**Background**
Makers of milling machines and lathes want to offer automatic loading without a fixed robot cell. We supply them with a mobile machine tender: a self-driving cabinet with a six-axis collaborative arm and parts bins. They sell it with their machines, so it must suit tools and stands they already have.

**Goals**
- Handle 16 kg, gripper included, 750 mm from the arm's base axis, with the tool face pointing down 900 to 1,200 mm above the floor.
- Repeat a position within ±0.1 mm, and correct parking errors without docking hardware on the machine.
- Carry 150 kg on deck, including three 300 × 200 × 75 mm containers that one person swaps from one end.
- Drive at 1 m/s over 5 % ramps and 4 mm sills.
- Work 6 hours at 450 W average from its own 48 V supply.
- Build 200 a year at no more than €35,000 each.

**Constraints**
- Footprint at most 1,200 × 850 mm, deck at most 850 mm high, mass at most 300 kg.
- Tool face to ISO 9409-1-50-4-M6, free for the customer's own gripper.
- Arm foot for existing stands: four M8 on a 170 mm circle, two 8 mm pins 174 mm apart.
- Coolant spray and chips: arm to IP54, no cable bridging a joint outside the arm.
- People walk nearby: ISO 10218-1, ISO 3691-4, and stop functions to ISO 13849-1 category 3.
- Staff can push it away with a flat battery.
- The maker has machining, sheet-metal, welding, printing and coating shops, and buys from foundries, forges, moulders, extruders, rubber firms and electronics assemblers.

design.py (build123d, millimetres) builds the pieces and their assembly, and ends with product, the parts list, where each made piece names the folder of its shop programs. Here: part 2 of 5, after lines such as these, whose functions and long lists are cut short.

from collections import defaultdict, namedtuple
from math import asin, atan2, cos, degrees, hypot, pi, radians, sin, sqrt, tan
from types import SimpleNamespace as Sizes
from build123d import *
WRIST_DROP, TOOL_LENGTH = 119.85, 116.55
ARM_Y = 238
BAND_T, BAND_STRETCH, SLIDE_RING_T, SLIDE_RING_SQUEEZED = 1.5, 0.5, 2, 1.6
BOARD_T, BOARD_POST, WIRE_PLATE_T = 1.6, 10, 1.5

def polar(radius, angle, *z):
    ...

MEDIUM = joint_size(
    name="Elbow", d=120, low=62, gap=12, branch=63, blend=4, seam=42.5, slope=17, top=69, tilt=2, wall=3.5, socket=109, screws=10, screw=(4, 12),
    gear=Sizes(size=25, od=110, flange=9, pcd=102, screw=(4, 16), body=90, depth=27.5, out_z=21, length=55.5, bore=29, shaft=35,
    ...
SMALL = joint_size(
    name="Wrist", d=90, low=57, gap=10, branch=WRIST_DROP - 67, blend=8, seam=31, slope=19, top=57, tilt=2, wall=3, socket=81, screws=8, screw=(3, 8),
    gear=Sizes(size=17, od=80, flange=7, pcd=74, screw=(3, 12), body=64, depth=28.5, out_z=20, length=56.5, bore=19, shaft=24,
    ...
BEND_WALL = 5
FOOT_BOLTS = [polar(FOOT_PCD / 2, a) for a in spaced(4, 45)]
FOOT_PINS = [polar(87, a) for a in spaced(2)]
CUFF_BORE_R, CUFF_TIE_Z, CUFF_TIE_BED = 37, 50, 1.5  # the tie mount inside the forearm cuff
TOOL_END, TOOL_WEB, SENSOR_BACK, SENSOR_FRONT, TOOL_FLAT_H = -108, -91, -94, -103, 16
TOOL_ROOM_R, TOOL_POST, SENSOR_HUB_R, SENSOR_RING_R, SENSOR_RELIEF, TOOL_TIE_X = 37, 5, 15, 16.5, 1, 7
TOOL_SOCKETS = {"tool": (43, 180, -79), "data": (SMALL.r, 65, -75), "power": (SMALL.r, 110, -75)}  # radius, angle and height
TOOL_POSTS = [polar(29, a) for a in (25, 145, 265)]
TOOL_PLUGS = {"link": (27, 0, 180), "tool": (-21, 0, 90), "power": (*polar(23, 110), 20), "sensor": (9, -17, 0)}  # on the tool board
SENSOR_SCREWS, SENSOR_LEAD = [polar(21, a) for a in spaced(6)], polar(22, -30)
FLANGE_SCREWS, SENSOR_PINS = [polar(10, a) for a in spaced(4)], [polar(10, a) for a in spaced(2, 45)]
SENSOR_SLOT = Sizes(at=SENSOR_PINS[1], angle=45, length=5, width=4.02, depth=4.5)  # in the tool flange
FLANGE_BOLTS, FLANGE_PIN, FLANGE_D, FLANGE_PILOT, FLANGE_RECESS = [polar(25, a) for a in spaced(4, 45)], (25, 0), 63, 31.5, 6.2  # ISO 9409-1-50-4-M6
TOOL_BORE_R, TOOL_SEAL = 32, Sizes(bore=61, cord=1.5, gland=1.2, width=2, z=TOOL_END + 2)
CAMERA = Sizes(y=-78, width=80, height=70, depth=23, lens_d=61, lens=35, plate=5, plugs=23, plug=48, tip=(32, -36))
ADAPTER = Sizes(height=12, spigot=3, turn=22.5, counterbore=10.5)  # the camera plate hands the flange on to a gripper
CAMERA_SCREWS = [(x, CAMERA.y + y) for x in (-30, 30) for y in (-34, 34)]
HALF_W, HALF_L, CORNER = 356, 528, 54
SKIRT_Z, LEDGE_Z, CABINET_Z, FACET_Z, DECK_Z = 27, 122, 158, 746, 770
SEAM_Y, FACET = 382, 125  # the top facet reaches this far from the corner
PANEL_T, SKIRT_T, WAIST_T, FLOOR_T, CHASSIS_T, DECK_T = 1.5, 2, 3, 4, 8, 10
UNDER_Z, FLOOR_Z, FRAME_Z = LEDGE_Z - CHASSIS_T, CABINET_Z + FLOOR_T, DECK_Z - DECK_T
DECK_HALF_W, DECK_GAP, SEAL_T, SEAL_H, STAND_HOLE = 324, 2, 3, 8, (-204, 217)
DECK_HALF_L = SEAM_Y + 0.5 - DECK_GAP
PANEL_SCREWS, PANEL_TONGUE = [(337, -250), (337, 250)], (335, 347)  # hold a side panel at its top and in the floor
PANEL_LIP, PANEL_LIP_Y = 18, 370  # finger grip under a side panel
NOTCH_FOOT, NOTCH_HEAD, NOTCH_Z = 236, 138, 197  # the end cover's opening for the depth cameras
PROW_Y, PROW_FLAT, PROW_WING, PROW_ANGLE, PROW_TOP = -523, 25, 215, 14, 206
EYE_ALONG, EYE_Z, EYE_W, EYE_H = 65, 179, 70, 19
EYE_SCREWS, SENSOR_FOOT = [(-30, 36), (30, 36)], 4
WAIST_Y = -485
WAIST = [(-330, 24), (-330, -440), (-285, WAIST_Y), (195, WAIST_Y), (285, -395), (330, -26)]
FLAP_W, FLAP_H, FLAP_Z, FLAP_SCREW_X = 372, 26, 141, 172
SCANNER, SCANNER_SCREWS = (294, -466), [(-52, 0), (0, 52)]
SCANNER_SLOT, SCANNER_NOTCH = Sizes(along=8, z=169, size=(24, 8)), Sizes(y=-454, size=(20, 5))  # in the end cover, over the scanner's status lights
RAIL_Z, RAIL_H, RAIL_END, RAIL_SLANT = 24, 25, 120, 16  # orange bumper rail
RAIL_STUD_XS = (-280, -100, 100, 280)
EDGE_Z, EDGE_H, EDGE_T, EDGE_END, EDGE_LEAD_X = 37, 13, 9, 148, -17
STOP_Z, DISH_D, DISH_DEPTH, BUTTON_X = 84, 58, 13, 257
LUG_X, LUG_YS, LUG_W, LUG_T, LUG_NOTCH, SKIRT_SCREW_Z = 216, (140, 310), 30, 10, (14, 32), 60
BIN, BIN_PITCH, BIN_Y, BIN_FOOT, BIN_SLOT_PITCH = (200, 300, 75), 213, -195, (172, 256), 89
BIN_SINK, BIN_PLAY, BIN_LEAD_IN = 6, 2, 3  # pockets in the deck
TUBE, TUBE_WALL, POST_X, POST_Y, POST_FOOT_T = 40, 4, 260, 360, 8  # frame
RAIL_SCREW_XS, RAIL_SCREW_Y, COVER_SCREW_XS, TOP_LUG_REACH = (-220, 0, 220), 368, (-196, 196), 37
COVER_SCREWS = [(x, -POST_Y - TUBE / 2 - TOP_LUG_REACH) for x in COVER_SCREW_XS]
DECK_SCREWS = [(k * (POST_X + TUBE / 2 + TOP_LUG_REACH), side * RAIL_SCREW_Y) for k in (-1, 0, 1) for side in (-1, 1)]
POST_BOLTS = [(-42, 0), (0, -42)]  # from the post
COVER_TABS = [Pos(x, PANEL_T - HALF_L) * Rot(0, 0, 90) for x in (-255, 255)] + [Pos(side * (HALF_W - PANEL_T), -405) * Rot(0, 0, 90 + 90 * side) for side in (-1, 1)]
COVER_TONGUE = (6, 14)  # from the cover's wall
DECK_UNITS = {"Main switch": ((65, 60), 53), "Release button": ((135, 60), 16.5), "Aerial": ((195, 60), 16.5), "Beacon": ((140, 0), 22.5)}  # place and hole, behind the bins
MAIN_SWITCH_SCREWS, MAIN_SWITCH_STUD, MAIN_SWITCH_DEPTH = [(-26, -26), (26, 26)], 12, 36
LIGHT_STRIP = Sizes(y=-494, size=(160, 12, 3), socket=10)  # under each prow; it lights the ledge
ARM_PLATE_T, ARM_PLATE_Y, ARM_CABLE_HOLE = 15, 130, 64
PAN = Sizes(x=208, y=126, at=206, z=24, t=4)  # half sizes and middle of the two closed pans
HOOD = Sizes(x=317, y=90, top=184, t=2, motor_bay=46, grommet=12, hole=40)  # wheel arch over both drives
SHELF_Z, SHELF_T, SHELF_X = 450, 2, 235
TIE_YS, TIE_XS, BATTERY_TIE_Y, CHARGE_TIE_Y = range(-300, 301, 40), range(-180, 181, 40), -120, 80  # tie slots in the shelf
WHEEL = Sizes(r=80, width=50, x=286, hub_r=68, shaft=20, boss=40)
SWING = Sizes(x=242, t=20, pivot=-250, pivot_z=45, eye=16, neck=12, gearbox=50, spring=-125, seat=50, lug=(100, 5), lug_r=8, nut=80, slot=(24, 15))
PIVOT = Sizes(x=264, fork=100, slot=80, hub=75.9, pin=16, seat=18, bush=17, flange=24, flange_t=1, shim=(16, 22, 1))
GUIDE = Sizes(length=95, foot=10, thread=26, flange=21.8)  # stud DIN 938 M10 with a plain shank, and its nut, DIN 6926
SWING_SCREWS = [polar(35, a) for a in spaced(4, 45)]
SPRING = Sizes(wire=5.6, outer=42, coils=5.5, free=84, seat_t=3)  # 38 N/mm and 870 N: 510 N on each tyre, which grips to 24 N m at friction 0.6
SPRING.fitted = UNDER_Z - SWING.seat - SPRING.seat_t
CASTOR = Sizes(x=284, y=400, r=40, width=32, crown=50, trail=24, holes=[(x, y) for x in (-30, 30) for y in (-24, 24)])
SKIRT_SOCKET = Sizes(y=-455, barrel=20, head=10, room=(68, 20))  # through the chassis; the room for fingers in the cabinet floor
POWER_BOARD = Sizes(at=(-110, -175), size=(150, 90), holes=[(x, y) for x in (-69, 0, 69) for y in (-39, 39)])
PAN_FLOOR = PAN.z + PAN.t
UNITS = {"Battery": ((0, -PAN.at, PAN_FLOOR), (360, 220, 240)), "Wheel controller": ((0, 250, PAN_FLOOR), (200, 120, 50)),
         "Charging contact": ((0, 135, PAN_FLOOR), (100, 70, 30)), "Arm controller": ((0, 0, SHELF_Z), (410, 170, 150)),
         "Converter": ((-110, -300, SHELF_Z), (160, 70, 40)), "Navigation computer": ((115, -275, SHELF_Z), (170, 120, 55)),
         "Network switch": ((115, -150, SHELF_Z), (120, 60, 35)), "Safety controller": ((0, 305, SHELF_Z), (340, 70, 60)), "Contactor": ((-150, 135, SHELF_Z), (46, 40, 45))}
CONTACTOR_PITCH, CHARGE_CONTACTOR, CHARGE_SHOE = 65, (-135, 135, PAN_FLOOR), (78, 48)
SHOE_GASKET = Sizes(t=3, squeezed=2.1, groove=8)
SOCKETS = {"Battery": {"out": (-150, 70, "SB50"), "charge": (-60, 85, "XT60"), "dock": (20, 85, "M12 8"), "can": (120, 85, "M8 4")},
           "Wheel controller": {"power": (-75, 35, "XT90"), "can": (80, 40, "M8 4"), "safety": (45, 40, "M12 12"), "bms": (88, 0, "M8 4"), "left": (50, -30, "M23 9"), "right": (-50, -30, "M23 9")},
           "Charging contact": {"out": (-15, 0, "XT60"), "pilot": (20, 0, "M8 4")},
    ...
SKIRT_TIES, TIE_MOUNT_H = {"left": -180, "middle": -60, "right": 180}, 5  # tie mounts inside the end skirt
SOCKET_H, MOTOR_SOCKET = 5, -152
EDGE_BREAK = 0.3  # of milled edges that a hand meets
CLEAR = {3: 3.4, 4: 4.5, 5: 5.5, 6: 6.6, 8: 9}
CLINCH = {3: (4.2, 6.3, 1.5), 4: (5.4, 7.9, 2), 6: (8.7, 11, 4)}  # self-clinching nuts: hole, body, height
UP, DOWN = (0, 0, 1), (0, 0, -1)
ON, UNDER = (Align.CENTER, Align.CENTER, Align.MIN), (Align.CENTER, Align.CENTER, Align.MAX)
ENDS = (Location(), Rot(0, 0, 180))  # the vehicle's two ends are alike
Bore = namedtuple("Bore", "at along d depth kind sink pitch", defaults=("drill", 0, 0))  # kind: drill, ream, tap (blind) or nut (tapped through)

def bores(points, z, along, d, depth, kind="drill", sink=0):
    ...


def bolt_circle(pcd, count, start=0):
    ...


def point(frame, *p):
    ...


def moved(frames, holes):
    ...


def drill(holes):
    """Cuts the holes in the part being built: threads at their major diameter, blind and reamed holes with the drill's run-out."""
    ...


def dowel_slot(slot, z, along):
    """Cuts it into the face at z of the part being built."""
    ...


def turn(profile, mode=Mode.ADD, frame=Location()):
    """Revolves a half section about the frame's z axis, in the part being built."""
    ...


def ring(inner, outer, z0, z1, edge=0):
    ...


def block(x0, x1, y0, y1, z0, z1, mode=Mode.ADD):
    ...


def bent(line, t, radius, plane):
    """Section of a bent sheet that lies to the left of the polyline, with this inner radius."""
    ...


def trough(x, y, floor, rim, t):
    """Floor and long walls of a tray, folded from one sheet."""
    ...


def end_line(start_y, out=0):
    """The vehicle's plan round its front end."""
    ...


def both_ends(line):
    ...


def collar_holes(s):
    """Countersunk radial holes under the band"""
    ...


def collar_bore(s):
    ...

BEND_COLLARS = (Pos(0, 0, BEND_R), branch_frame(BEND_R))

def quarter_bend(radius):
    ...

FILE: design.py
def elbow_bend_blank(stock=0):
    s = MEDIUM
    with BuildPart() as bend:
        add(quarter_bend(s.r))
        for collar in BEND_COLLARS:
            turn(ring(0, s.r - BAND_T + stock / 2, 0, s.collar + stock), frame=collar)
    return bend.part


def elbow_bend_room():
    """Narrows at each end to a shoulder"""
    with BuildPart() as room:
        add(quarter_bend(MEDIUM.r - BEND_WALL))
        for collar in BEND_COLLARS:
            split(bisect_by=Plane(collar).offset(-4), keep=Keep.BOTTOM)
        for collar in BEND_COLLARS:
            turn(ring(0, MEDIUM.socket / 2 - 3, -5, MEDIUM.collar + 5), frame=collar)
    return room.part


def make_elbow_bend():
    with BuildPart() as bend:
        add(elbow_bend_blank())
        add(elbow_bend_room(), mode=Mode.SUBTRACT)
        for collar in BEND_COLLARS:
            turn(collar_bore(MEDIUM), Mode.SUBTRACT, collar)
        drill(moved(BEND_COLLARS, collar_holes(MEDIUM)))
    return bend.part


# ---------------------------------------------------------------- tool end and camera
def tool_housing_section():
    s, top = SMALL, SMALL.face + SMALL.collar
    return [(SENSOR_RING_R, SENSOR_BACK), (TOOL_BORE_R, SENSOR_BACK), (TOOL_BORE_R, TOOL_END + 0.8), (TOOL_BORE_R + 0.4, TOOL_END), (s.r, TOOL_END, 2.5), (s.r, s.face), (s.r - BAND_T, s.face), (s.r - BAND_T, top),
            (s.socket / 2, top, 0.5), (s.socket / 2, s.face), (TOOL_ROOM_R, s.face), (TOOL_ROOM_R, TOOL_WEB), (SENSOR_RING_R, TOOL_WEB)]


def tool_housing_holes():
    web = TOOL_WEB - SENSOR_BACK
    return [*moved([Pos(0, 0, SMALL.face)], collar_holes(SMALL)), *bores(SENSOR_SCREWS, TOOL_WEB, DOWN, CLEAR[4], web), *bores([SENSOR_LEAD], TOOL_WEB, DOWN, 4.5, web),
            *bores(TOOL_POSTS, TOOL_WEB, DOWN, 3, web, "nut"),
            *[Bore(polar(r, a, z), polar(-1, a, 0), 8, r - TOOL_ROOM_R + 0.5, "nut", pitch=1) for r, a, z in TOOL_SOCKETS.values()]]


def make_tool_housing():
    flat, _, z = TOOL_SOCKETS["tool"]
    with BuildPart() as housing:
        turn(tool_housing_section())
        block(-SMALL.d, -flat, -SMALL.r, SMALL.r, z - TOOL_FLAT_H / 2, z + TOOL_FLAT_H / 2, Mode.SUBTRACT)  # seat of the tool socket
        drill(tool_housing_holes())
    return housing.part


def make_tool_board():
    with BuildPart() as board:
        with BuildSketch():
            Circle(TOOL_ROOM_R - 1.5)
            with Locations(*TOOL_POSTS):
                Circle(1.6, mode=Mode.SUBTRACT)
            with Locations(SENSOR_LEAD):
                Circle(2.5, mode=Mode.SUBTRACT)
            with Locations((TOOL_TIE_X, 0)), GridLocations(0, 8, 1, 2):  # for the link's tie
                Circle(2, mode=Mode.SUBTRACT)
            with Locations((TOOL_PLUGS["link"][0] - 3.6, 0)), GridLocations(0, 2.5, 1, 2):  # for the pegs of its header
                Circle(0.85, mode=Mode.SUBTRACT)
        extrude(amount=BOARD_T)
    return board.part


def force_sensor_holes():
    return [*bores(SENSOR_SCREWS, SENSOR_BACK, DOWN, 4, 7, "nut"), *bores(FLANGE_SCREWS, SENSOR_FRONT, UP, 4, 8, "nut"), *bores(SENSOR_PINS, SENSOR_FRONT, UP, 4, 4, "ream")]


def make_force_sensor():
    """The housing touches only its outer ring and the flange only its hub; the web between them measures"""
    with BuildPart() as sensor:
        turn(ring(0, 28, SENSOR_FRONT, SENSOR_BACK, 0.5))
        for z in (SENSOR_FRONT, SENSOR_BACK - 2):
            turn(ring(SENSOR_HUB_R, SENSOR_RING_R, z, z + 2), Mode.SUBTRACT)
        with Locations((*SENSOR_LEAD, SENSOR_BACK)):
            Cylinder(1.5, 10, align=ON)
        drill(force_sensor_holes())
    return sensor.part


def tool_flange_section():
    """ISO 9409-1-50-4-M6: 63 across, with a 31.5 H7 recess. Its back is relieved round the force sensor's hub."""
    floor, back, pilot = FLANGE_RECESS - TOOL_LENGTH, SENSOR_FRONT - SENSOR_RELIEF, FLANGE_PILOT / 2
    return [(0, floor), (pilot, floor), (pilot, -TOOL_LENGTH, 0.5), (FLANGE_D / 2, -TOOL_LENGTH, 0.6), (FLANGE_D / 2, back, 0.3), (SENSOR_HUB_R, back), (SENSOR_HUB_R, SENSOR_FRONT, 0.3), (0, SENSOR_FRONT)]


def tool_flange_holes():
    """All are blind but those of the four screws, which are sealed in."""
    floor = TOOL_LENGTH + SENSOR_FRONT - FLANGE_RECESS
    return [*bores(FLANGE_BOLTS, -TOOL_LENGTH, UP, 6, 8.5, "tap"), *bores([FLANGE_PIN], -TOOL_LENGTH, UP, 6, FLANGE_RECESS, "ream"),
            *bores(FLANGE_SCREWS, FLANGE_RECESS - TOOL_LENGTH, UP, CLEAR[4], floor, sink=8.96), *bores(SENSOR_PINS[:1], SENSOR_FRONT, DOWN, 4, 4.2, "ream")]


def tool_seal_groove():
    return ring(TOOL_BORE_R - TOOL_SEAL.gland, TOOL_BORE_R + 1, TOOL_SEAL.z - TOOL_SEAL.width / 2, TOOL_SEAL.z + TOOL_SEAL.width / 2)


def make_tool_flange():
    with BuildPart() as flange:
        turn(tool_flange_section())
        turn(tool_seal_groove(), Mode.SUBTRACT)
        drill(tool_flange_holes())
        dowel_slot(SENSOR_SLOT, SENSOR_FRONT, DOWN)
    return flange.part


def make_tool_seal():
    with BuildPart() as seal:
        Torus((TOOL_SEAL.bore + TOOL_SEAL.cord) / 2, TOOL_SEAL.cord / 2)
    return seal.part


def camera_plate_holes():
    face = CAMERA.plate - ADAPTER.height
    return [*bores([FLANGE_PIN], CAMERA.plate, DOWN, 5.97, 6, "ream"),  # grips the 6 m6 pin
            *bores(FLANGE_BOLTS, 0, UP, CLEAR[6], CAMERA.plate), *bores(CAMERA_SCREWS, 0, UP, CLEAR[4], CAMERA.plate),
            *moved([Rot(0, 0, ADAPTER.turn)], [*bores(FLANGE_BOLTS, face, UP, 6, ADAPTER.height, "nut"), *bores([FLANGE_PIN], face, UP, 6, 7, "ream")])]


def make_camera_plate():
    """Piloted and pinned on the tool flange. Its boss is a second ISO 9409-1-50-4-M6 face, so a gripper goes on beside the camera."""
    far, near, face, pilot = CAMERA.y - CAMERA.width / 2, FLANGE_D / 2 + 1.5, CAMERA.plate - ADAPTER.height, FLANGE_PILOT / 2
    with BuildPart() as plate:
        with BuildSketch():
            with Locations((0, (far + near) / 2)):
                RectangleRounded(CAMERA.height + 4, near - far, 3)
        extrude(amount=CAMERA.plate)
        turn([(0, face + FLANGE_RECESS), (pilot, face + FLANGE_RECESS), (pilot, face, 0.5), (FLANGE_D / 2, face), (FLANGE_D / 2, 1), (0, 1)])
        turn(ring(0, pilot - 0.015, 1, CAMERA.plate + ADAPTER.spigot))
        drill([*bores(FLANGE_BOLTS, face, UP, ADAPTER.counterbore, -face), *camera_plate_holes()])
    return plate.part


def camera_holes():
    return [*bores([(x, y - CAMERA.y) for x, y in CAMERA_SCREWS], 0, DOWN, 4, 9, "nut"), *bores([CAMERA.tip], -CAMERA.depth, UP, 3, 8, "nut"),
            Bore((0, 0, -CAMERA.depth), UP, 56, 5, "nut", pitch=0.75),
            *[Bore((CAMERA.height / 2, y, -CAMERA.depth / 2), (-1, 0, 0), 12, 8, "nut", pitch=1) for y in (-CAMERA.plugs, CAMERA.plugs)]]


def make_camera():
    with BuildPart() as camera:
        Box(CAMERA.height, CAMERA.width, CAMERA.depth, align=UNDER)
        fillet(camera.edges().filter_by(Axis.Z), 2)
        with Locations(Plane.YZ.offset(CAMERA.height / 2).location * Pos(0, -CAMERA.depth / 2)):
            Cylinder(6, 11, align=ON)  # capped socket for a light
        block(-11, 11, -CAMERA.width / 2, 0.5 - CAMERA.width / 2, -18, -12, Mode.SUBTRACT)  # status window
        drill(camera_holes())
    return camera.part


def make_lens():
    r = CAMERA.lens_d / 2
    with BuildPart() as lens:
        turn([(0, 4), (28, 4), (28, 0), (r, 0), (r, -CAMERA.lens, 1.5), (r - 4, -CAMERA.lens), (r - 5, 3 - CAMERA.lens), (0, 3 - CAMERA.lens)])
    return lens.part


def make_teach_tip():
    with BuildPart() as tip:
        turn([(0, 5), (1.5, 5), (1.5, 0), (2, 0), (2, -24), (0.5, -28), (0, -28)])
    return tip.part


def make_camera_plug():
    with BuildPart() as plug:
        turn([(0, 0), (5, 0), (5, 15), (7, 15), (7, 30), (5, 38), (5, CAMERA.plug, 1), (0, CAMERA.plug)])
    return plug.part


def make_plug_nut():
    with BuildPart() as nut:
        turn([(0, -7), (6, -7), (6, 0), (7.5, 0, 0.5), (7.5, 15, 0.5), (5, 15), (5, 0), (0, 0)])
    return nut.part


def make_panel_part(thread, reach, head_d, head):
    """Socket or button: a head on the panel's face at z = 0 and a threaded barrel below it."""
    with BuildPart() as part:
        turn([(0, -reach), (thread / 2, -reach, 0.4), (thread / 2, 0), (head_d / 2, 0), (head_d / 2, 2, 0.4), (thread / 2, 2), (thread / 2, head, 0.5), (0, head)])
    return part.part


# ---------------------------------------------------------------- chassis
CORNERS = [(sx, sy) for sx in (1, -1) for sy in (1, -1)]
POST_FRAMES = [Pos(sx * POST_X, sy * POST_Y, LEDGE_Z) * Rot(0, 0, degrees(atan2(sy, sx)) - 45) for sx, sy in CORNERS]
PIVOT_FRAMES = {side: Pos(side * PIVOT.x, SWING.pivot, UNDER_Z) * Rot(0, 0, 90 - 90 * side) for side in (1, -1)}  # x points outboard
PIVOT_SCREWS, PIVOT_DOWELS = [(x, y) for x in (-36, 10) for y in (-14, 14)], [(-40, 0), (24, 0)]
PIVOT_DOWEL_SLOT = Sizes(at=PIVOT_DOWELS[1], angle=0, length=10, width=8.02, depth=9)  # in the pivot block
FORK_W, FORK_ROOT = 46, SWING.pivot_z + SWING.eye + 4 - UNDER_Z
EYE_FRAMES = [Pos(side * PROW_FLAT, PROW_Y, FLOOR_Z) * Rot(0, 0, side * PROW_ANGLE) * Pos(side * EYE_ALONG, SKIRT_T) for side in (-1, 1)]
STOP_FRAMES = [Plane((side * (HALF_W - CORNER / 2), CORNER / 2 - HALF_L, STOP_Z), x_dir=(-side, -1, 0), z_dir=(side, -1, 0)).location for side in (-1, 1)]


def chassis_holes():
    castors = [(sx * CASTOR.x + x, sy * CASTOR.y + y) for sx, sy in CORNERS for x, y in CASTOR.holes]
    return [*bores(castors, LEDGE_Z, DOWN, 6, CHASSIS_T, "nut"), *moved(POST_FRAMES, bores(POST_BOLTS, 0, DOWN, 8, CHASSIS_T, "nut")),
            *moved(PIVOT_FRAMES.values(), bores(PIVOT_DOWELS, CHASSIS_T, DOWN, 7.98, CHASSIS_T, "ream"))]


def make_chassis_plate():
    """Its rim is the ledge under the scanner slot."""
    with BuildPart() as plate:
        with BuildSketch(Plane.XY.offset(UNDER_Z)):
            Polygon(*both_ends(end_line(0, -SKIRT_T - 0.5)[1:-1]), align=None)
            with GridLocations(0, 2 * PAN.at, 1, 2):
                RectangleRounded(2 * PAN.x - 12, 2 * (PAN.at - HOOD.y - 2), 10, mode=Mode.SUBTRACT)
            Rectangle(2 * WHEEL.x, 2 * HOOD.motor_bay, mode=Mode.SUBTRACT)
            with GridLocations(2 * (HOOD.x - HOOD.t) - 90, 0, 2, 1):
                RectangleRounded(90, 2 * WHEEL.r + 10, 4, mode=Mode.SUBTRACT)
            with Locations(*both_ends([(0, SKIRT_SOCKET.y)])):
                Circle(8.25, mode=Mode.SUBTRACT)
            for side, frame in PIVOT_FRAMES.items():
                with Locations((side * SWING.x, SWING.spring)):
                    SlotOverall(*SWING.slot, rotation=90, mode=Mode.SUBTRACT)
                with Locations(*[point(frame, x, y)[:2] for x, y in PIVOT_SCREWS]):
                    Circle(CLEAR[8] / 2, mode=Mode.SUBTRACT)
        extrude(amount=CHASSIS_T)
        drill(chassis_holes())
    return plate.part


def waist_holes():
    return [Bore((x, WAIST_Y, FLAP_Z), (0, 1, 0), 3, WAIST_T, "nut") for x in (-FLAP_SCREW_X, FLAP_SCREW_X)]


def make_waist():
    """Wall of the scanner slot, drawn in toward the scanner's corner."""
    with BuildPart() as waist:
        extrude(bent(WAIST, WAIST_T, WAIST_T, Plane.XY.offset(LEDGE_Z)), CABINET_Z - LEDGE_Z, dir=UP)
        with BuildSketch(Plane.XZ.offset(-WAIST_Y)):
            with Locations((0, FLAP_Z)):
                SlotOverall(2 * FLAP_SCREW_X - 30, 16)  # service opening
        extrude(amount=5, both=True, mode=Mode.SUBTRACT)
        drill(waist_holes())
    return waist.part


def make_service_flap():
    with BuildPart() as flap:
        with BuildSketch():
            RectangleRounded(FLAP_W, FLAP_H, 5)
            SlotOverall(30, 7, mode=Mode.SUBTRACT)
            with GridLocations(2 * FLAP_SCREW_X, 0, 2, 1):
                Circle(CLEAR[3] / 2, mode=Mode.SUBTRACT)
        extrude(amount=PANEL_T)
    return flap.part


def cabinet_floor_holes():
    scanner = [(SCANNER[0] + x, SCANNER[1] + y) for x, y in SCANNER_SCREWS]
    return moved(ENDS, [*bores(scanner, FLOOR_Z, DOWN, 4, FLOOR_T, "nut"), *moved(EYE_FRAMES, bores(EYE_SCREWS, 0, DOWN, 4, FLOOR_T, "nut"))])


def make_cabinet_floor():
    """Roofs the scanner slot and carries scanners and depth cameras"""
    plan, wing = end_line(0, -SKIRT_T - 0.5)[1:-1], PROW_FLAT + (WAIST_Y - PROW_Y) / tan(radians(PROW_ANGLE))
    notch = [(-NOTCH_FOOT, plan[1][1]), (-NOTCH_FOOT + 20, WAIST_Y), (-wing, WAIST_Y), (-PROW_FLAT, PROW_Y)]
    with BuildPart() as floor:
        with BuildSketch(Plane.XY.offset(CABINET_Z)):
            Polygon(*both_ends([*plan[:2], *notch, *[(-x, y) for x, y in notch[::-1]], *plan[2:]]), align=None)
            RectangleRounded(2 * POST_X + TUBE + 4, 2 * POST_Y + TUBE + 4, 2, mode=Mode.SUBTRACT)
            RectangleRounded(2 * HOOD.x + 4, 2 * HOOD.y + 4, 2, mode=Mode.SUBTRACT)
            with GridLocations(2 * HALF_W, 0, 2, 1):  # room for the side panels' lips
                RectangleRounded(2 * PANEL_LIP + 2, 2 * PANEL_LIP_Y + 4, 2, mode=Mode.SUBTRACT)
            with Locations(*[end * tab * Pos(sum(COVER_TONGUE) / 2, 0) for end in ENDS for tab in COVER_TABS]):
                RectangleRounded(COVER_TONGUE[1] - COVER_TONGUE[0] + 0.8, FLOOR_T + 1.5, 0.5, mode=Mode.SUBTRACT)
            RectangleRounded(SKIRT_SOCKET.room[0], 2 * (SKIRT_SOCKET.room[1] - SKIRT_SOCKET.y), 15, mode=Mode.SUBTRACT)
            with Locations(*both_ends([(0, LIGHT_STRIP.y)])):
                Circle(4.5, mode=Mode.SUBTRACT)
            with Locations(*both_ends([SCANNER])):
                Circle(38, mode=Mode.SUBTRACT)
            with GridLocations(sum(PANEL_TONGUE), 2 * SEAM_Y - 1 - SKIRT_T, 2, 2):
                RectangleRounded(PANEL_TONGUE[1] - PANEL_TONGUE[0] + 0.8, FLOOR_T, 0.5, mode=Mode.SUBTRACT)
        extrude(amount=FLOOR_T)
        drill(cabinet_floor_holes())
    return floor.part


def make_prow():
    """V-shaped wall with the two oval windows."""
    x, y = polar(PROW_WING, PROW_ANGLE)
    line = [(-PROW_FLAT - x, PROW_Y + y), (-PROW_FLAT, PROW_Y), (PROW_FLAT, PROW_Y), (PROW_FLAT + x, PROW_Y + y)]
    with BuildPart() as prow:
        extrude(bent(line, SKIRT_T, SKIRT_T, Plane.XY.offset(FLOOR_Z)), PROW_TOP - FLOOR_Z, dir=UP)
        with BuildSketch(*[Plane(eye * Pos(0, 0, EYE_Z - FLOOR_Z) * Plane.XZ.location) for eye in EYE_FRAMES]):
            SlotOverall(EYE_W + 2, EYE_H + 2)
        extrude(amount=4, both=True, mode=Mode.SUBTRACT)
    return prow.part


def skirt_lug_holes():
    return [Bore((0, z, LUG_T / 2), (1, 0, 0), 4, 8, "tap") for z in (EDGE_Z, SKIRT_SCREW_Z)]


def make_skirt_lug():
    """Hangs from the chassis, edge-on to the skirt"""
    with BuildPart() as lug:
        with BuildSketch():
            Polygon((0, SKIRT_Z + 2), (16, SKIRT_Z + 2), (LUG_W, SKIRT_SCREW_Z), (LUG_W, UNDER_Z), (0, UNDER_Z), align=None)
            with Locations((0, STOP_Z)):
                RectangleRounded(2 * LUG_NOTCH[0], LUG_NOTCH[1], 8, mode=Mode.SUBTRACT)  # open toward the skirt, whose leads come away with it
        extrude(amount=LUG_T)
        drill(skirt_lug_holes())
    return lug.part


def unit_screws(name):
    length, width, _ = UNITS[name][1]
    return [(sx * (length / 2 + 8), y) for sx in (-1, 1) for y in ((-width / 2 + 15, width / 2 - 15) if width > 150 else (0,))]


def unit_places(name, z=None):
    """Of all its copies, or of those at one height. The first contactor switches the charging pads, the other two the wheels."""
    x, y, level = spot = UNITS[name][0]
    spots = [CHARGE_CONTACTOR, spot, (x, y + CONTACTOR_PITCH, level)] if name == "Contactor" else [spot]
    return [Pos(p) for p in spots if z in (None, p[2])]


def unit_threads(names, z, t):
    return [h for name in names for h in moved(unit_places(name, z), bores(unit_screws(name), 0, DOWN, unit_screw(name)[0], t, "nut"))]


def sheet_holes(wanted):
    """A sheet is tapped where it is as thick as the thread is wide; elsewhere it takes a clinch nut."""
    return [h if h.depth >= h.d else h._replace(d=CLINCH[h.d][0], kind="drill") for h in wanted]


PANS = {"Belly pan": ["Battery"], "Controller pan": ["Charging contact", "Contactor", "Wheel controller"]}
ON_SHELF = [name for name in UNITS if UNITS[name][0][2] == SHELF_Z]


def pan_threads(name):
    return unit_threads(PANS[name], PAN_FLOOR, PAN.t)


def unit_screw(name):
    return (6, 12) if name == "Battery" else (4, 8)


def make_pan(name):
    """Welded to its two ends and under the chassis, and tried with water"""
    with BuildPart() as pan:
        add(Pos(0, -PAN.at if name == "Belly pan" else PAN.at) * trough(PAN.x, PAN.y, PAN.z, UNDER_Z, PAN.t))
        if "Charging contact" in PANS[name]:
            with BuildSketch(), Locations(UNITS["Charging contact"][0][:2]):
                RectangleRounded(CHARGE_SHOE[0] + 1, CHARGE_SHOE[1] + 1, 4)
            extrude(amount=PAN_FLOOR, mode=Mode.SUBTRACT)
        drill(sheet_holes(pan_threads(name)))
    return pan.part


def make_shoe_gasket():
    """Closed-cell sponge round the charging shoe; the collector's groove squeezes it by 30 %"""
    with BuildPart() as gasket:
        with BuildSketch():
            RectangleRounded(*(v + 2 * SHOE_GASKET.groove - 1 for v in CHARGE_SHOE), 6)
            RectangleRounded(*(v + 1 for v in CHARGE_SHOE), 4, mode=Mode.SUBTRACT)
        extrude(amount=SHOE_GASKET.t)
    return gasket.part


def make_drive_hood():
    """Drawn upside down. It parts the tyres from the electrics; the bay under it is open, so a wheel unit drops out whole"""
    with BuildPart() as hood:
        add(trough(HOOD.x, HOOD.y, 0, HOOD.top - LEDGE_Z, HOOD.t))
        with GridLocations(2 * (SWING.x + MOTOR_SOCKET), 0, 2, 1):
            Hole(HOOD.hole / 2)
    return hood.part

# ---------------------------------------------------------------- wheel units
def swing_arm_holes():
    return [*bores(SWING_SCREWS, SWING.t, DOWN, CLEAR[6], SWING.t), Bore((SWING.spring, SWING.seat - WHEEL.r, SWING.t / 2), (0, -1, 0), 10, SWING.seat - SWING.pivot_z + SWING.eye, "nut")]


def make_swing_arm(stock=0):
    """Drawn flat about the wheel's axle: saddle for the pivot hub, spring seat, gearbox seat and bump stop."""
    seat, eye, (lug_x, lug_y) = SWING.seat - WHEEL.r, SWING.pivot_z - WHEEL.r, SWING.lug
    with BuildPart() as arm:
        with BuildSketch() as outline:
            Polygon((SWING.pivot, eye - SWING.neck), (SWING.pivot + 30, eye - SWING.neck), (SWING.pivot + 45, eye - SWING.eye), (32, eye - SWING.eye), (60, lug_y - 24),
                    (lug_x + SWING.lug_r, lug_y - 24), (lug_x + SWING.lug_r, lug_y), (lug_x, lug_y), (lug_x, lug_y + SWING.lug_r), (60, lug_y + SWING.lug_r), (32, 42), (-32, 42),
                    (SWING.spring + 32, seat), (SWING.pivot + 60, seat), (SWING.pivot + 30, eye + SWING.neck), (SWING.pivot, eye + SWING.neck), align=None)
            fillet([v for v in outline.vertices() if SWING.pivot < v.X and (v.X < lug_x - 1 or v.Y < 0)], 7)
            with Locations((SWING.pivot, eye)):
                Circle(SWING.eye, mode=Mode.SUBTRACT)
            with Locations(SWING.lug):
                Circle(SWING.lug_r)
            Circle(SWING.gearbox / 2 - stock, mode=Mode.SUBTRACT)
        extrude(amount=SWING.t)
        drill(swing_arm_holes())
    return arm.part


def pivot_hub_section():
    return ring(0, SWING.eye, -PIVOT.hub / 2, PIVOT.hub / 2, 0.5)


def pivot_hub_holes():
    """Reamed through after welding, parallel to the gearbox seat; the sinks clear the corners under the bushes' flanges."""
    sink = PIVOT.seat + 2 * PIVOT.flange_t
    return [Bore((0, 0, -PIVOT.hub / 2), UP, PIVOT.seat - 0.2, 2, sink=sink), Bore((0, 0, PIVOT.hub / 2), DOWN, PIVOT.seat, PIVOT.hub, "ream", sink)]


def make_pivot_hub():
    with BuildPart() as hub:
        turn(pivot_hub_section())
        drill(pivot_hub_holes())
    return hub.part


def make_pivot_bush():
    bore, seat, end = PIVOT.pin / 2 + 0.01, PIVOT.seat / 2 + 0.02, PIVOT.flange_t - PIVOT.bush
    with BuildPart() as bush:
        turn([(bore, end), (seat, end, 0.3), (seat, 0), (PIVOT.flange / 2, 0), (PIVOT.flange / 2, PIVOT.flange_t), (bore, PIVOT.flange_t, 0.5)])
    return bush.part


def make_spring_guide():
    with BuildPart() as stud:
        turn(ring(0, 5, -GUIDE.foot, GUIDE.length, 1))
    return stud.part


def make_droop_nut():
    with BuildPart() as nut:
        add(make_nut(10, 15, 10, 3))
        turn([(5, 0), (GUIDE.flange / 2, 0), (GUIDE.flange / 2, 1.5), (5, 3.5)])
    return nut.part


def spring_seat_section():
    r, spigot = SPRING.outer / 2, SPRING.outer / 2 - SPRING.wire - 0.4
    return [(5.25, 0, 0.3), (r, 0, 0.3), (r, SPRING.seat_t, 0.3), (spigot, SPRING.seat_t), (spigot, 10, 1), (5.25, 10, 0.3)]


def make_spring_seat():
    with BuildPart() as seat:
        turn(spring_seat_section())
    return seat.part


def pivot_set_screws():
    return [Bore((side * (PIVOT.fork + PIVOT.slot) / 4, FORK_W / 2, SWING.pivot_z - UNDER_Z), (0, -1, 0), 5, (FORK_W - PIVOT.pin) / 2 + 1, "nut") for side in (-1, 1)]


def pivot_block_holes():
    return [*bores(PIVOT_SCREWS, 0, DOWN, 8, 19, "tap"), *bores(PIVOT_DOWELS[:1], 0, DOWN, 8.03, PIVOT_DOWEL_SLOT.depth, "ream"), *pivot_set_screws(),
            Bore((PIVOT.fork / 2, 0, SWING.pivot_z - UNDER_Z), (-1, 0, 0), PIVOT.pin, PIVOT.fork, "ream")]


def make_pivot_block():
    with BuildPart() as fork:
        Box(PIVOT.fork, FORK_W, UNDER_Z - SWING.pivot_z + SWING.eye, align=UNDER)
        block(-PIVOT.slot / 2, PIVOT.slot / 2, -FORK_W, FORK_W, -UNDER_Z, FORK_ROOT, Mode.SUBTRACT)
        drill(pivot_block_holes())
        dowel_slot(PIVOT_DOWEL_SLOT, 0, DOWN)
    return fork.part


def wheel_hub_section():
    w = WHEEL
    return [(w.shaft / 2, 0, 0.5), (w.hub_r, 0, 1), (w.hub_r, w.width, 1), (w.hub_r - 8, w.width), (w.hub_r - 14, w.boss), (w.shaft / 2, w.boss, 0.5)]


def make_wheel_hub():
    with BuildPart() as hub:
        turn(wheel_hub_section())
        block(0, WHEEL.shaft / 2 + 2.8, -3, 3, 0, WHEEL.boss, Mode.SUBTRACT)  # keyway, DIN 6885 6 x 6
    return hub.part


def make_tyre():
    w = WHEEL
    with BuildPart() as tyre:
        turn([(w.hub_r + 0.05, 0), (w.r - 1, 0, 2), (w.r, w.width / 2), (w.r - 1, w.width, 2), (w.hub_r + 0.05, w.width)])
    return tyre.part


AXLE_SHOULDER = WHEEL.x - WHEEL.width / 2 - SWING.x + SWING.t / 2  # from the gearbox's face


def gear_motor_holes():
    return bores(SWING_SCREWS, 0, DOWN, 6, 12, "nut")


def make_gear_motor():
    with BuildPart() as motor:
        block(-30, 30, -30, 30, -205, -95)
        chamfer(motor.edges().filter_by(Axis.Z), 6)
        turn([(0, -95), (40, -95, 2), (40, 0, 0.5), (24.99, 0), (24.99, 5, 0.5), (12.6, 5), (12.6, -10), (15.1, -10), (15.1, -30), (0, -30)])
        drill(gear_motor_holes())
    return motor.part


def axle_holes():
    return [Bore((0, 0, AXLE_SHOULDER + WHEEL.boss - 0.5), DOWN, 6, 14, "nut")]


def make_axle():
    end = AXLE_SHOULDER + WHEEL.boss - 0.5
    with BuildPart() as axle:
        turn([(0, -29.9), (15, -29.9), (15, -10.1), (12.5, -10.1), (12.5, AXLE_SHOULDER), (WHEEL.shaft / 2 - 0.01, AXLE_SHOULDER), (WHEEL.shaft / 2 - 0.01, end, 0.5), (0, end)])
        block(WHEEL.shaft / 2 - 3.5, 12, -3, 3, AXLE_SHOULDER + 4, AXLE_SHOULDER + 36, Mode.SUBTRACT)
        drill(axle_holes())
    return axle.part


def make_key():
    with BuildPart() as key:
        Box(6, 6, 32)
    return key.part


def make_castor_plate():
    with BuildPart() as plate:
        with BuildSketch():
            RectangleRounded(80, 66, 8)
            with Locations(*CASTOR.holes):
                Circle(CLEAR[6] / 2, mode=Mode.SUBTRACT)
        extrude(amount=-4)
        turn([(0, -4), (27, -4), (27, -12), (8, -12), (8, -22.2), (14, -22.2), (14, -25), (0, -25)])
    return plate.part


def make_castor_fork():
    axle, half = CASTOR.r - UNDER_Z, CASTOR.width / 2
    with BuildPart() as fork:
        with BuildSketch(Plane.XZ):
            Polygon((-18, -18), (CASTOR.trail - 10, axle - 9), (CASTOR.trail + 11, axle - 9), (20, -18), align=None)
        extrude(amount=half + 4, both=True)
        block(-60, 60, -half - 0.3, half + 0.3, -UNDER_Z, 0, Mode.SUBTRACT)
        turn(ring(8.1, 29, -22.1, -12.1))
        with Locations((CASTOR.trail, 0, axle)):
            Cylinder(5, CASTOR.width + 12, rotation=(90, 0, 0))
    return fork.part


def make_castor_wheel():
    half = CASTOR.width / 2
    rim = CASTOR.r - CASTOR.crown + sqrt(CASTOR.crown ** 2 - half ** 2)
    with BuildPart() as wheel:
        with BuildSketch(Plane.XZ):
            with BuildLine():
                Polyline((rim, half), (5.05, half), (5.05, -half), (rim, -half))
                ThreePointArc((rim, -half), (CASTOR.r, 0), (rim, half))
            make_face()
        revolve(axis=Axis.Z)
    return wheel.part


# ---------------------------------------------------------------- frame
POST_LENGTH, END_RAIL, SIDE_RAIL = FRAME_Z - LEDGE_Z - POST_FOOT_T, 2 * POST_X - TUBE, 2 * POST_Y - TUBE
POST_MID = FRAME_Z - POST_LENGTH / 2


def end_rail_holes():
    return [Bore((x, RAIL_SCREW_Y - POST_Y, TUBE / 2), DOWN, 4, TUBE_WALL, "nut") for x in RAIL_SCREW_XS]


def make_frame_tube(length, holes=()):
    with BuildPart() as tube:
        with BuildSketch(Plane.YZ):
            RectangleRounded(TUBE, TUBE, TUBE_WALL + 1)
            RectangleRounded(TUBE - 2 * TUBE_WALL, TUBE - 2 * TUBE_WALL, 1, mode=Mode.SUBTRACT)
        extrude(amount=length / 2, both=True)
        if holes:
            drill(holes)
    return tube.part


def make_post_foot():
    with BuildPart() as foot:
        with BuildSketch() as outline:
            Polygon((21, 21), (-58, 21), (-58, -18), (-18, -58), (21, -58), align=None)
            fillet(outline.vertices(), 4)
            with Locations(*POST_BOLTS):
                Circle(CLEAR[8] / 2, mode=Mode.SUBTRACT)
        extrude(amount=POST_FOOT_T)
    return foot.part


def panel_lug_holes():
    return [Bore((PANEL_SCREWS[0][0], DECK_Z - SKIRT_T, LUG_T / 2), (0, -1, 0), 3, 8, "tap")]


def make_panel_lug():
    """Reaches out from a side rail, under the deck, to a side panel's top"""
    root, tip, top = POST_X + TUBE / 2, PANEL_SCREWS[0][0] + 8, DECK_Z - SKIRT_T
    with BuildPart() as lug:
        with BuildSketch():
            Polygon((root, FRAME_Z - 34), (tip, FRAME_Z - 16), (tip, top), (tip - 16, top), (tip - 22, FRAME_Z - 6), (root, FRAME_Z - 6), align=None)
        extrude(amount=LUG_T)
        drill(panel_lug_holes())
    return lug.part


def top_lug_holes():
    return [Bore((TOP_LUG_REACH, 0, LUG_T / 2), (0, -1, 0), 4, 9, "tap")]


def make_top_lug():
    """Reaches out from the frame to a screw of the deck or of an end cover"""
    tip = TOP_LUG_REACH + 7
    with BuildPart() as lug:
        with BuildSketch():
            Polygon((0, -40), (tip, -20), (tip, 0), (tip - 18, 0), (12, -14), (0, -14), align=None)
        extrude(amount=LUG_T)
        drill(top_lug_holes())
    return lug.part


def arm_plate_holes():
    return bores(FOOT_BOLTS, ARM_PLATE_T, DOWN, 8, ARM_PLATE_T, "nut")


def make_arm_plate():
    with BuildPart() as plate:
        block(-END_RAIL / 2, END_RAIL / 2, ARM_PLATE_Y - ARM_Y, SIDE_RAIL / 2 - ARM_Y, 0, ARM_PLATE_T)
        Hole(ARM_CABLE_HOLE / 2)
        drill(arm_plate_holes())
    return plate.part


def rail_screws():
    return [(x, y) for x in RAIL_SCREW_XS for y in (-RAIL_SCREW_Y, RAIL_SCREW_Y)]


def shelf_threads():
    return unit_threads(ON_SHELF, SHELF_Z, SHELF_T) + moved([Pos(POWER_BOARD.at)], bores(POWER_BOARD.holes, SHELF_Z, DOWN, 3, SHELF_T, "nut"))


def make_shelf():
    under, half = SHELF_Z - SHELF_T, POST_Y + TUBE / 2
    with BuildPart() as shelf:
        extrude(bent([(-SHELF_X, SHELF_Z + 30), (-SHELF_X, under), (SHELF_X, under), (SHELF_X, SHELF_Z + 30)], SHELF_T, SHELF_T, Plane.XZ), half + 16, both=True)
        with BuildSketch(Plane.XY.offset(under)):
            with Locations(*rail_screws()):
                Circle(2.5)
            with Locations(*both_ends([(x, half + 7) for x in TIE_XS])), GridLocations(11, 0, 2, 1):
                SlotOverall(10, 4, rotation=90)
        extrude(amount=SHELF_T, mode=Mode.SUBTRACT)
        with BuildSketch(Plane.YZ):
            with Locations(*[(y, SHELF_Z + 22) for y in TIE_YS]):
                SlotOverall(12, 4)
            with Locations((BATTERY_TIE_Y, SHELF_Z + 20), (CHARGE_TIE_Y, SHELF_Z + 20)), GridLocations(11, 0, 2, 1):
                SlotOverall(10, 4, rotation=90)
        extrude(amount=SHELF_X, both=True, mode=Mode.SUBTRACT)
        drill(sheet_holes(shelf_threads()))
    return shelf.part


def make_power_board():
    """Shares out the two supplies, each branch with its fuse."""
    with BuildPart() as board:
        with BuildSketch():
            RectangleRounded(*POWER_BOARD.size, 3)
            with Locations(*POWER_BOARD.holes):
                Circle(1.6, mode=Mode.SUBTRACT)
        extrude(amount=BOARD_T)
    return board.part


# ---------------------------------------------------------------- covers
def deck_holes():
    return [*bores(DECK_SCREWS, 0, DOWN, CLEAR[4], DECK_T, sink=8.96), *bores([STAND_HOLE], 0, DOWN, 6, 5, "tap"),
            *moved([Pos(DECK_UNITS["Main switch"][0])], bores(MAIN_SWITCH_SCREWS, 0, DOWN, 4, DECK_T, "nut")),
            *moved([Pos(0, ARM_Y)], [*bores(FOOT_BOLTS, 0, DOWN, CLEAR[8], DECK_T), *bores(FOOT_PINS, 0, DOWN, 8, DECK_T, "ream")])]


def make_deck():
    with BuildPart() as deck:
        Box(2 * DECK_HALF_W, 2 * DECK_HALF_L, DECK_T, align=UNDER)
        chamfer(deck.edges().group_by(Axis.Z)[-1], EDGE_BREAK)
        with BuildSketch():  # pockets that catch a bin set 5 aside and hold it by 3 of upright wall
            with Locations((0, BIN_Y)), GridLocations(BIN_PITCH, 0, 3, 1):
                RectangleRounded(BIN_FOOT[0] + 2 * BIN_PLAY, BIN_FOOT[1] + 2 * BIN_PLAY, 10 + BIN_PLAY)
        extrude(amount=-BIN_SINK, mode=Mode.SUBTRACT)
        chamfer([e for rim in deck.faces().sort_by(Axis.Z)[-1].inner_wires() for e in rim.edges()], BIN_LEAD_IN)
        drill([Bore((*spot, 0), DOWN, hole, DECK_T) for spot, hole in (((0, ARM_Y), ARM_CABLE_HOLE), *DECK_UNITS.values())])
        drill(deck_holes())
    return deck.part


def make_deck_seal():
    """Stuck round the deck's edge; lids and side panels squeeze it by a third"""
    with BuildPart() as seal:
        with BuildSketch():
            RectangleRounded(2 * (DECK_HALF_W + SEAL_T), 2 * (DECK_HALF_L + SEAL_T), SEAL_T)
            Rectangle(2 * DECK_HALF_W, 2 * DECK_HALF_L, mode=Mode.SUBTRACT)
        extrude(amount=-SEAL_H)
    return seal.part


def side_panel_sheet():
    """Rolls over to the deck and turns in below as a finger grip; its end flanges have tongues that drop into the cabinet floor"""
    y, inner, relief = SEAM_Y - 0.5, PANEL_TONGUE[0] - 4, DECK_Z - 16
    with BuildPart() as sheet:
        extrude(bent([(inner, -y), (HALF_W, -y), (HALF_W, y), (inner, y)], SKIRT_T, SKIRT_T, Plane.XY.offset(FLOOR_Z + 1)), relief - FLOOR_Z - 1, dir=UP)
        extrude(bent([(HALF_W, FLOOR_Z + 1), (HALF_W, DECK_Z), (DECK_HALF_W + DECK_GAP, DECK_Z)], SKIRT_T, 5, Plane.XZ), y - 2 * SKIRT_T - 0.5, both=True)
        extrude(bent([(HALF_W - PANEL_LIP, CABINET_Z), (HALF_W, CABINET_Z), (HALF_W, FLOOR_Z + 9)], SKIRT_T, SKIRT_T, Plane.XZ), PANEL_LIP_Y, both=True)
        for side in (-1, 1):
            block(*PANEL_TONGUE, side * y, side * (y - SKIRT_T), CABINET_Z, FLOOR_Z + 1)
    return sheet.part


def side_panel_holes():
    return bores(PANEL_SCREWS, DECK_Z, DOWN, CLEAR[3], SKIRT_T, sink=6.72)


def make_side_panel():
    with BuildPart() as panel:
        add(side_panel_sheet())
        drill(side_panel_holes())
    return panel.part


def make_end_cover():
    side_y, front_x = CORNER - HALF_L + 2, HALF_W - CORNER - 2
    with BuildPart() as corner:  # what a top facet takes off the walls
        with BuildSketch(Plane.YZ):
            Polygon((FACET - HALF_L, DECK_Z), (-HALF_L - 1, DECK_Z), (-HALF_L - 1, FACET_Z), (side_y, FACET_Z), align=None)
        extrude(amount=HALF_W + 1)
        with BuildSketch(Plane.XZ):
            Polygon((HALF_W - FACET, DECK_Z), (front_x, FACET_Z), (HALF_W + 1, FACET_Z), (HALF_W + 1, DECK_Z), align=None)
        extrude(amount=HALF_L + 1, mode=Mode.INTERSECT)
    with BuildPart() as cover:
        extrude(bent(end_line(SEAM_Y + 0.5), PANEL_T, PANEL_T, Plane.XY.offset(CABINET_Z)), DECK_Z - CABINET_Z, dir=UP)
        add([corner.part, corner.part.mirror(Plane.YZ)], mode=Mode.SUBTRACT)
        with BuildSketch(Plane.XZ):
            Polygon((-NOTCH_FOOT, CABINET_Z), (NOTCH_FOOT, CABINET_Z), (NOTCH_HEAD, NOTCH_Z), (-NOTCH_HEAD, NOTCH_Z), align=None)
        extrude(amount=HALF_L, mode=Mode.SUBTRACT)
        with BuildSketch(Plane((HALF_W - CORNER / 2, CORNER / 2 - HALF_L, SCANNER_SLOT.z), x_dir=(1, 1, 0), z_dir=(1, -1, 0))), Locations((SCANNER_SLOT.along, 0)):
            SlotOverall(*SCANNER_SLOT.size)
        extrude(amount=2 * PANEL_T, both=True, mode=Mode.SUBTRACT)
        with BuildSketch(Plane.YZ.offset(HALF_W)), Locations((SCANNER_NOTCH.y, CABINET_Z)):
            RectangleRounded(SCANNER_NOTCH.size[0], 2 * SCANNER_NOTCH.size[1], 2)
        extrude(amount=-PANEL_T, mode=Mode.SUBTRACT)
    return cover.part


def make_cover_lid():
    """Welded into the top of the end cover; its corners fold down as facets."""
    x, y, reach = HALF_W - PANEL_T, PANEL_T - HALF_L, FACET - PANEL_T
    half, run, drop = reach / sqrt(2), (FACET - CORNER) / sqrt(2) - 0.8, DECK_Z - FACET_Z
    with BuildPart() as facet:  # x runs outward from the fold
        extrude(bent([(run, -drop), (0, 0), (-3, 0)], PANEL_T, PANEL_T, Plane.XZ), half - 3, both=True)
        with BuildSketch(Plane(Rot(0, degrees(atan2(drop, run)), 0))):
            Polygon((-5, -half), (0, 0.1 - half), (hypot(run, drop), run - half + 0.1), (hypot(run, drop), half - run - 0.1), (0, half - 0.1), (-5, half), align=None)
        extrude(amount=10, both=True, mode=Mode.INTERSECT)
    flat = reach + 3 * sqrt(2) - 0.5
    with BuildPart() as lid:
        with BuildSketch(Plane.XY.offset(DECK_Z)):
            Polygon((-x, -SEAM_Y - 0.5), (-x, y + flat), (flat - x, y), (x - flat, y), (x, y + flat), (x, -SEAM_Y - 0.5), align=None)
        extrude(amount=-PANEL_T)
        for side in (-1, 1):
            add(Pos(side * (x - reach / 2), y + reach / 2, DECK_Z) * Rot(0, 0, side * 45 - 90) * facet.part)
        drill(bores(COVER_SCREWS, DECK_Z, DOWN, 5, PANEL_T))
    return lid.part


def make_lid_mat():
    with BuildPart() as mat:
        with BuildSketch() as outline:
            Polygon((-DECK_HALF_W - 12, -SEAM_Y - 6), (-226, 26 - HALF_L), (226, 26 - HALF_L), (DECK_HALF_W + 12, -SEAM_Y - 6), align=None)
            fillet(outline.vertices(), 4)
            with Locations(*COVER_SCREWS):
                Circle(4.5, mode=Mode.SUBTRACT)
        extrude(amount=1)
    return mat.part


def make_cover_tab():
    """Stands edge-on inside the end cover; its tongue drops into the cabinet floor"""
    near, far = COVER_TONGUE
    with BuildPart() as tab:
        with BuildSketch():
            Polygon((0, FLOOR_Z + 1), (near, FLOOR_Z + 1), (near, CABINET_Z + 1), (near + 1, CABINET_Z), (far - 1, CABINET_Z), (far, CABINET_Z + 1), (far, FLOOR_Z + 15), (near, FLOOR_Z + 35),
                    (0, FLOOR_Z + 35), align=None)
        extrude(amount=FLOOR_T)
    return tab.part


def rail_stud_holes():
    return [Bore((x, -HALF_L - SKIRT_T, EDGE_Z), (0, 1, 0), 4, SKIRT_T) for x in RAIL_STUD_XS]


def make_end_skirt():
    with BuildPart() as skirt:
        extrude(bent(end_line(SEAM_Y + 0.3), SKIRT_T, SKIRT_T, Plane.XY.offset(SKIRT_Z)), LEDGE_Z - SKIRT_Z, dir=UP)
        front = [(x, SKIRT_SCREW_Z, CLEAR[4]) for x in (-LUG_X, LUG_X)] + [(x, EDGE_Z, CLEAR[4]) for x in RAIL_STUD_XS] + [(BUTTON_X, STOP_Z, 16.3), (EDGE_LEAD_X, EDGE_Z, 8)]
        drill([*[Bore((x, -HALF_L, z), (0, 1, 0), d, SKIRT_T) for x, z, d in front], *moved(STOP_FRAMES, [Bore((0, 0, 0), DOWN, DISH_D + 0.3, SKIRT_T)])])
    return skirt.part


def make_side_skirt():
    with BuildPart() as skirt:
        block(HALF_W - SKIRT_T, HALF_W, 0.3 - SEAM_Y, SEAM_Y - 0.3, SKIRT_Z, LEDGE_Z)
        drill([Bore((HALF_W, side * LUG_YS[0], EDGE_Z), (-1, 0, 0), 5, SKIRT_T) for side in (-1, 1)])
    return skirt.part


def make_bumper_rail():
    with BuildPart() as rail:
        extrude(bent(end_line(RAIL_END, SKIRT_T), SKIRT_T, SKIRT_T, Plane.XY.offset(RAIL_Z)), RAIL_H, dir=UP)
        with BuildSketch(Plane.YZ):
            Polygon((-RAIL_END, RAIL_Z + 1), (-RAIL_END, RAIL_Z + RAIL_H), (-RAIL_END - RAIL_SLANT, RAIL_Z + RAIL_H), align=None)
            with Locations((-LUG_YS[0], EDGE_Z)):
                Circle(2.5)
        extrude(amount=HALF_W + 5, both=True, mode=Mode.SUBTRACT)
        with BuildSketch(Plane.XZ):
            with Locations((EDGE_LEAD_X, EDGE_Z), (-26, RAIL_Z - 1), (26, RAIL_Z - 1)):
                Circle(4)
        extrude(amount=HALF_L + 5, mode=Mode.SUBTRACT)
        drill(rail_stud_holes())
    return rail.part


def make_contact_edge():
    with BuildPart() as edge:
        extrude(bent(end_line(EDGE_END, SKIRT_T + EDGE_T), EDGE_T, 2 * SKIRT_T, Plane.XY.offset(EDGE_Z)), EDGE_H / 2, both=True)
        back = Wire.make_polygon([(x, y, EDGE_Z) for x, y in end_line(EDGE_END, SKIRT_T)], close=False)
        fillet([e for e in edge.edges() if abs(e.center().Z - EDGE_Z) > 1 and back.distance_to(e @ 0.5) > EDGE_T + 1], 6)
        with Locations((EDGE_LEAD_X, -HALF_L, EDGE_Z)):
            Cylinder(3, 12, rotation=(90, 0, 0))  # lead-out
    return edge.part


def stop_dish_section():
    r = DISH_D / 2
    return [(11.15, -DISH_DEPTH - 2), (20, -DISH_DEPTH - 2), (r, -3), (r, 0), (r + 2, 0), (r + 2, 1.2, 0.5), (r - 0.5, 1.2), (18.5, -DISH_DEPTH), (11.15, -DISH_DEPTH)]


def make_stop_dish():
    with BuildPart() as dish:
        turn(stop_dish_section())
    return dish.part


# ---------------------------------------------------------------- bought units of the vehicle
def make_stop_button():
    with BuildPart() as button:
        turn([(0, -32), (11, -32, 1), (11, 0), (14, 0), (14, 4), (11, 4), (11, 9), (15, 9), (15, 23, 2.5), (0, 24)])
    return button.part


def make_scanner():
    """Hangs head down through the cabinet floor."""
    low = LEDGE_Z + 1 - FLOOR_Z
    with BuildPart() as scanner:
        turn([(0, low), (37, low), (37, low + 7, 1.5), (28, low + 8), (35, -4), (35, 0), (42, 0), (42, 48, 3), (0, 48)])
        with BuildSketch():
            for x, y in SCANNER_SCREWS:
                SlotCenterPoint((x / 2, y / 2), (x, y), 18)
            with Locations(*SCANNER_SCREWS):
                Circle(CLEAR[4] / 2, mode=Mode.SUBTRACT)
        extrude(amount=SENSOR_FOOT)
    return scanner.part


def make_depth_camera():
    with BuildPart() as camera:
        block(-45, 45, 0.3, 24, 0, 32)
        block(-38, 38, 24, 42, 0, SENSOR_FOOT)
        with BuildSketch(Plane.XZ.offset(-1)):
            with Locations((0, EYE_Z - FLOOR_Z)):
                SlotOverall(EYE_W, EYE_H)
        extrude(amount=SKIRT_T + 1)
        drill(bores(EYE_SCREWS, 0, UP, CLEAR[4], SENSOR_FOOT))
    return camera.part


def make_unit(name):
    length, width, height = UNITS[name][1]
    with BuildPart() as unit:
        Box(length, width, height, align=ON)
        fillet(unit.edges().filter_by(Axis.Z), 4)
        Box(length + 32, width - 10, 3, align=ON)
        drill(bores(unit_screws(name), 0, UP, CLEAR[unit_screw(name)[0]], 3))
        for x, y, kind in SOCKETS[name].values():
            with Locations((x, y, height)):
                if kind[0] == "M":
                    Cylinder(int(kind[1:3]) / 2 + 1, SOCKET_H, align=ON)
                elif kind in ("ring M5", "SMA"):
                    Cylinder(5, SOCKET_H, align=ON)
                else:
                    Box(*{"SB50": (38, 18), "XT90": (24, 14)}.get(kind, (18, 14)), SOCKET_H, align=ON)
        if name == "Charging contact":  # an insulating shoe with the two pads, and the pilot pad between them
            with BuildSketch():  # groove for its gasket
                RectangleRounded(*(v + 2 * SHOE_GASKET.groove for v in CHARGE_SHOE), 6)
                RectangleRounded(*CHARGE_SHOE, 3.5, mode=Mode.SUBTRACT)
            extrude(amount=SHOE_GASKET.squeezed, mode=Mode.SUBTRACT)
            with BuildSketch():
                RectangleRounded(*CHARGE_SHOE, 3.5)
            extrude(amount=-9)
            with GridLocations(52, 0, 2, 1):
                Box(16, 40, 12, align=UNDER)
            Box(8, 24, 12, align=UNDER)
        if name == "Battery":  # a grip in each end
            with Locations((0, 0, height - 45)), GridLocations(length, 0, 2, 1):
                Box(50, 110, 32, mode=Mode.SUBTRACT)
    return unit.part


def make_main_switch():
    with BuildPart() as switch:
        with BuildSketch():
            RectangleRounded(66, 66, 7)
            with Locations(*MAIN_SWITCH_SCREWS):
                Circle(CLEAR[4] / 2, mode=Mode.SUBTRACT)
        extrude(amount=4)
        turn([(0, SOCKET_H - MAIN_SWITCH_DEPTH), (26, SOCKET_H - MAIN_SWITCH_DEPTH, 1), (26, 4), (22, 4), (22, 9, 1), (0, 9)])
        Box(42, 10, 22, align=ON)
        with Locations((0, 0, -MAIN_SWITCH_DEPTH)), GridLocations(2 * MAIN_SWITCH_STUD, 2 * MAIN_SWITCH_STUD, 2, 2):
            Cylinder(7, SOCKET_H, align=ON)
    return switch.part


def make_aerial():
    with BuildPart() as aerial:
        turn([(0, -18), (8, -18, 0.4), (8, 0), (24, 0), (23, 15, 4), (0, 16)])
    return aerial.part


def make_beacon():
    with BuildPart() as beacon:
        turn([(0, -18), (11, -18, 0.4), (11, 0), (25, 0), (25, 12), (24, 12), (22, 38, 6), (0, 38)])
        drill(bores(bolt_circle(14, 6), 38, DOWN, 3, 4))  # the sounder's openings
    return beacon.part


def make_light_strip():
    with BuildPart() as strip:
        Box(*LIGHT_STRIP.size, align=UNDER)
        Cylinder(4, LIGHT_STRIP.socket, align=ON)  # M8 socket, through the cabinet floor
    return strip.part


def make_tie_mount(bedded=False):
    with BuildPart() as mount:
        if bedded:
            Box(19, 19, CUFF_TIE_BED, align=UNDER)
            with Locations((0, 0, CUFF_BORE_R - CUFF_TIE_BED)):
                Cylinder(CUFF_BORE_R - 0.02, 19, rotation=(0, 90, 90), mode=Mode.INTERSECT)
        Box(19, 19, 1.5, align=ON)
        Box(9, 6, TIE_MOUNT_H, align=ON)
        block(-2.6, 2.6, -4, 4, 1.5, TIE_MOUNT_H - 1.4, Mode.SUBTRACT)
    return mount.part


def make_bin():
    """Euro container 300 x 200 x 75."""
    width, length, height = BIN
    with BuildPart() as crate:
        for size, z0, z1 in ((BIN_FOOT, 0, 13), ((width, length), 13, 16), ((width - 10, length - 10), 16, height - 3), ((width, length), height - 3, height)):
            with BuildSketch(Plane.XY.offset(z0)):
                RectangleRounded(*size, 10)
            extrude(amount=z1 - z0)
        with BuildSketch(Plane.XY.offset(16)):  # two ribs each side of a corner
            for inset in (11, 28):
                with GridLocations(width - 2 * inset, 0, 2, 1):
                    Rectangle(2.5, length - 0.4)
                with GridLocations(0, length - 2 * inset, 1, 2):
                    Rectangle(width - 0.4, 2.5)
        extrude(amount=height - 19)
        for size, z0 in (((width - 26, length - 26), 16), ((BIN_FOOT[0] - 5, BIN_FOOT[1] - 5), 2.5)):
            with BuildSketch(Plane.XY.offset(z0)):
                RectangleRounded(*size, 6)
            extrude(amount=height, mode=Mode.SUBTRACT)
        with BuildSketch(Plane.XY.offset(height)), GridLocations(width - 16, BIN_SLOT_PITCH, 2, 3):  # slots for a lid in the long rims
            Rectangle(3, 16)
        extrude(amount=-6, mode=Mode.SUBTRACT)
    return crate.part
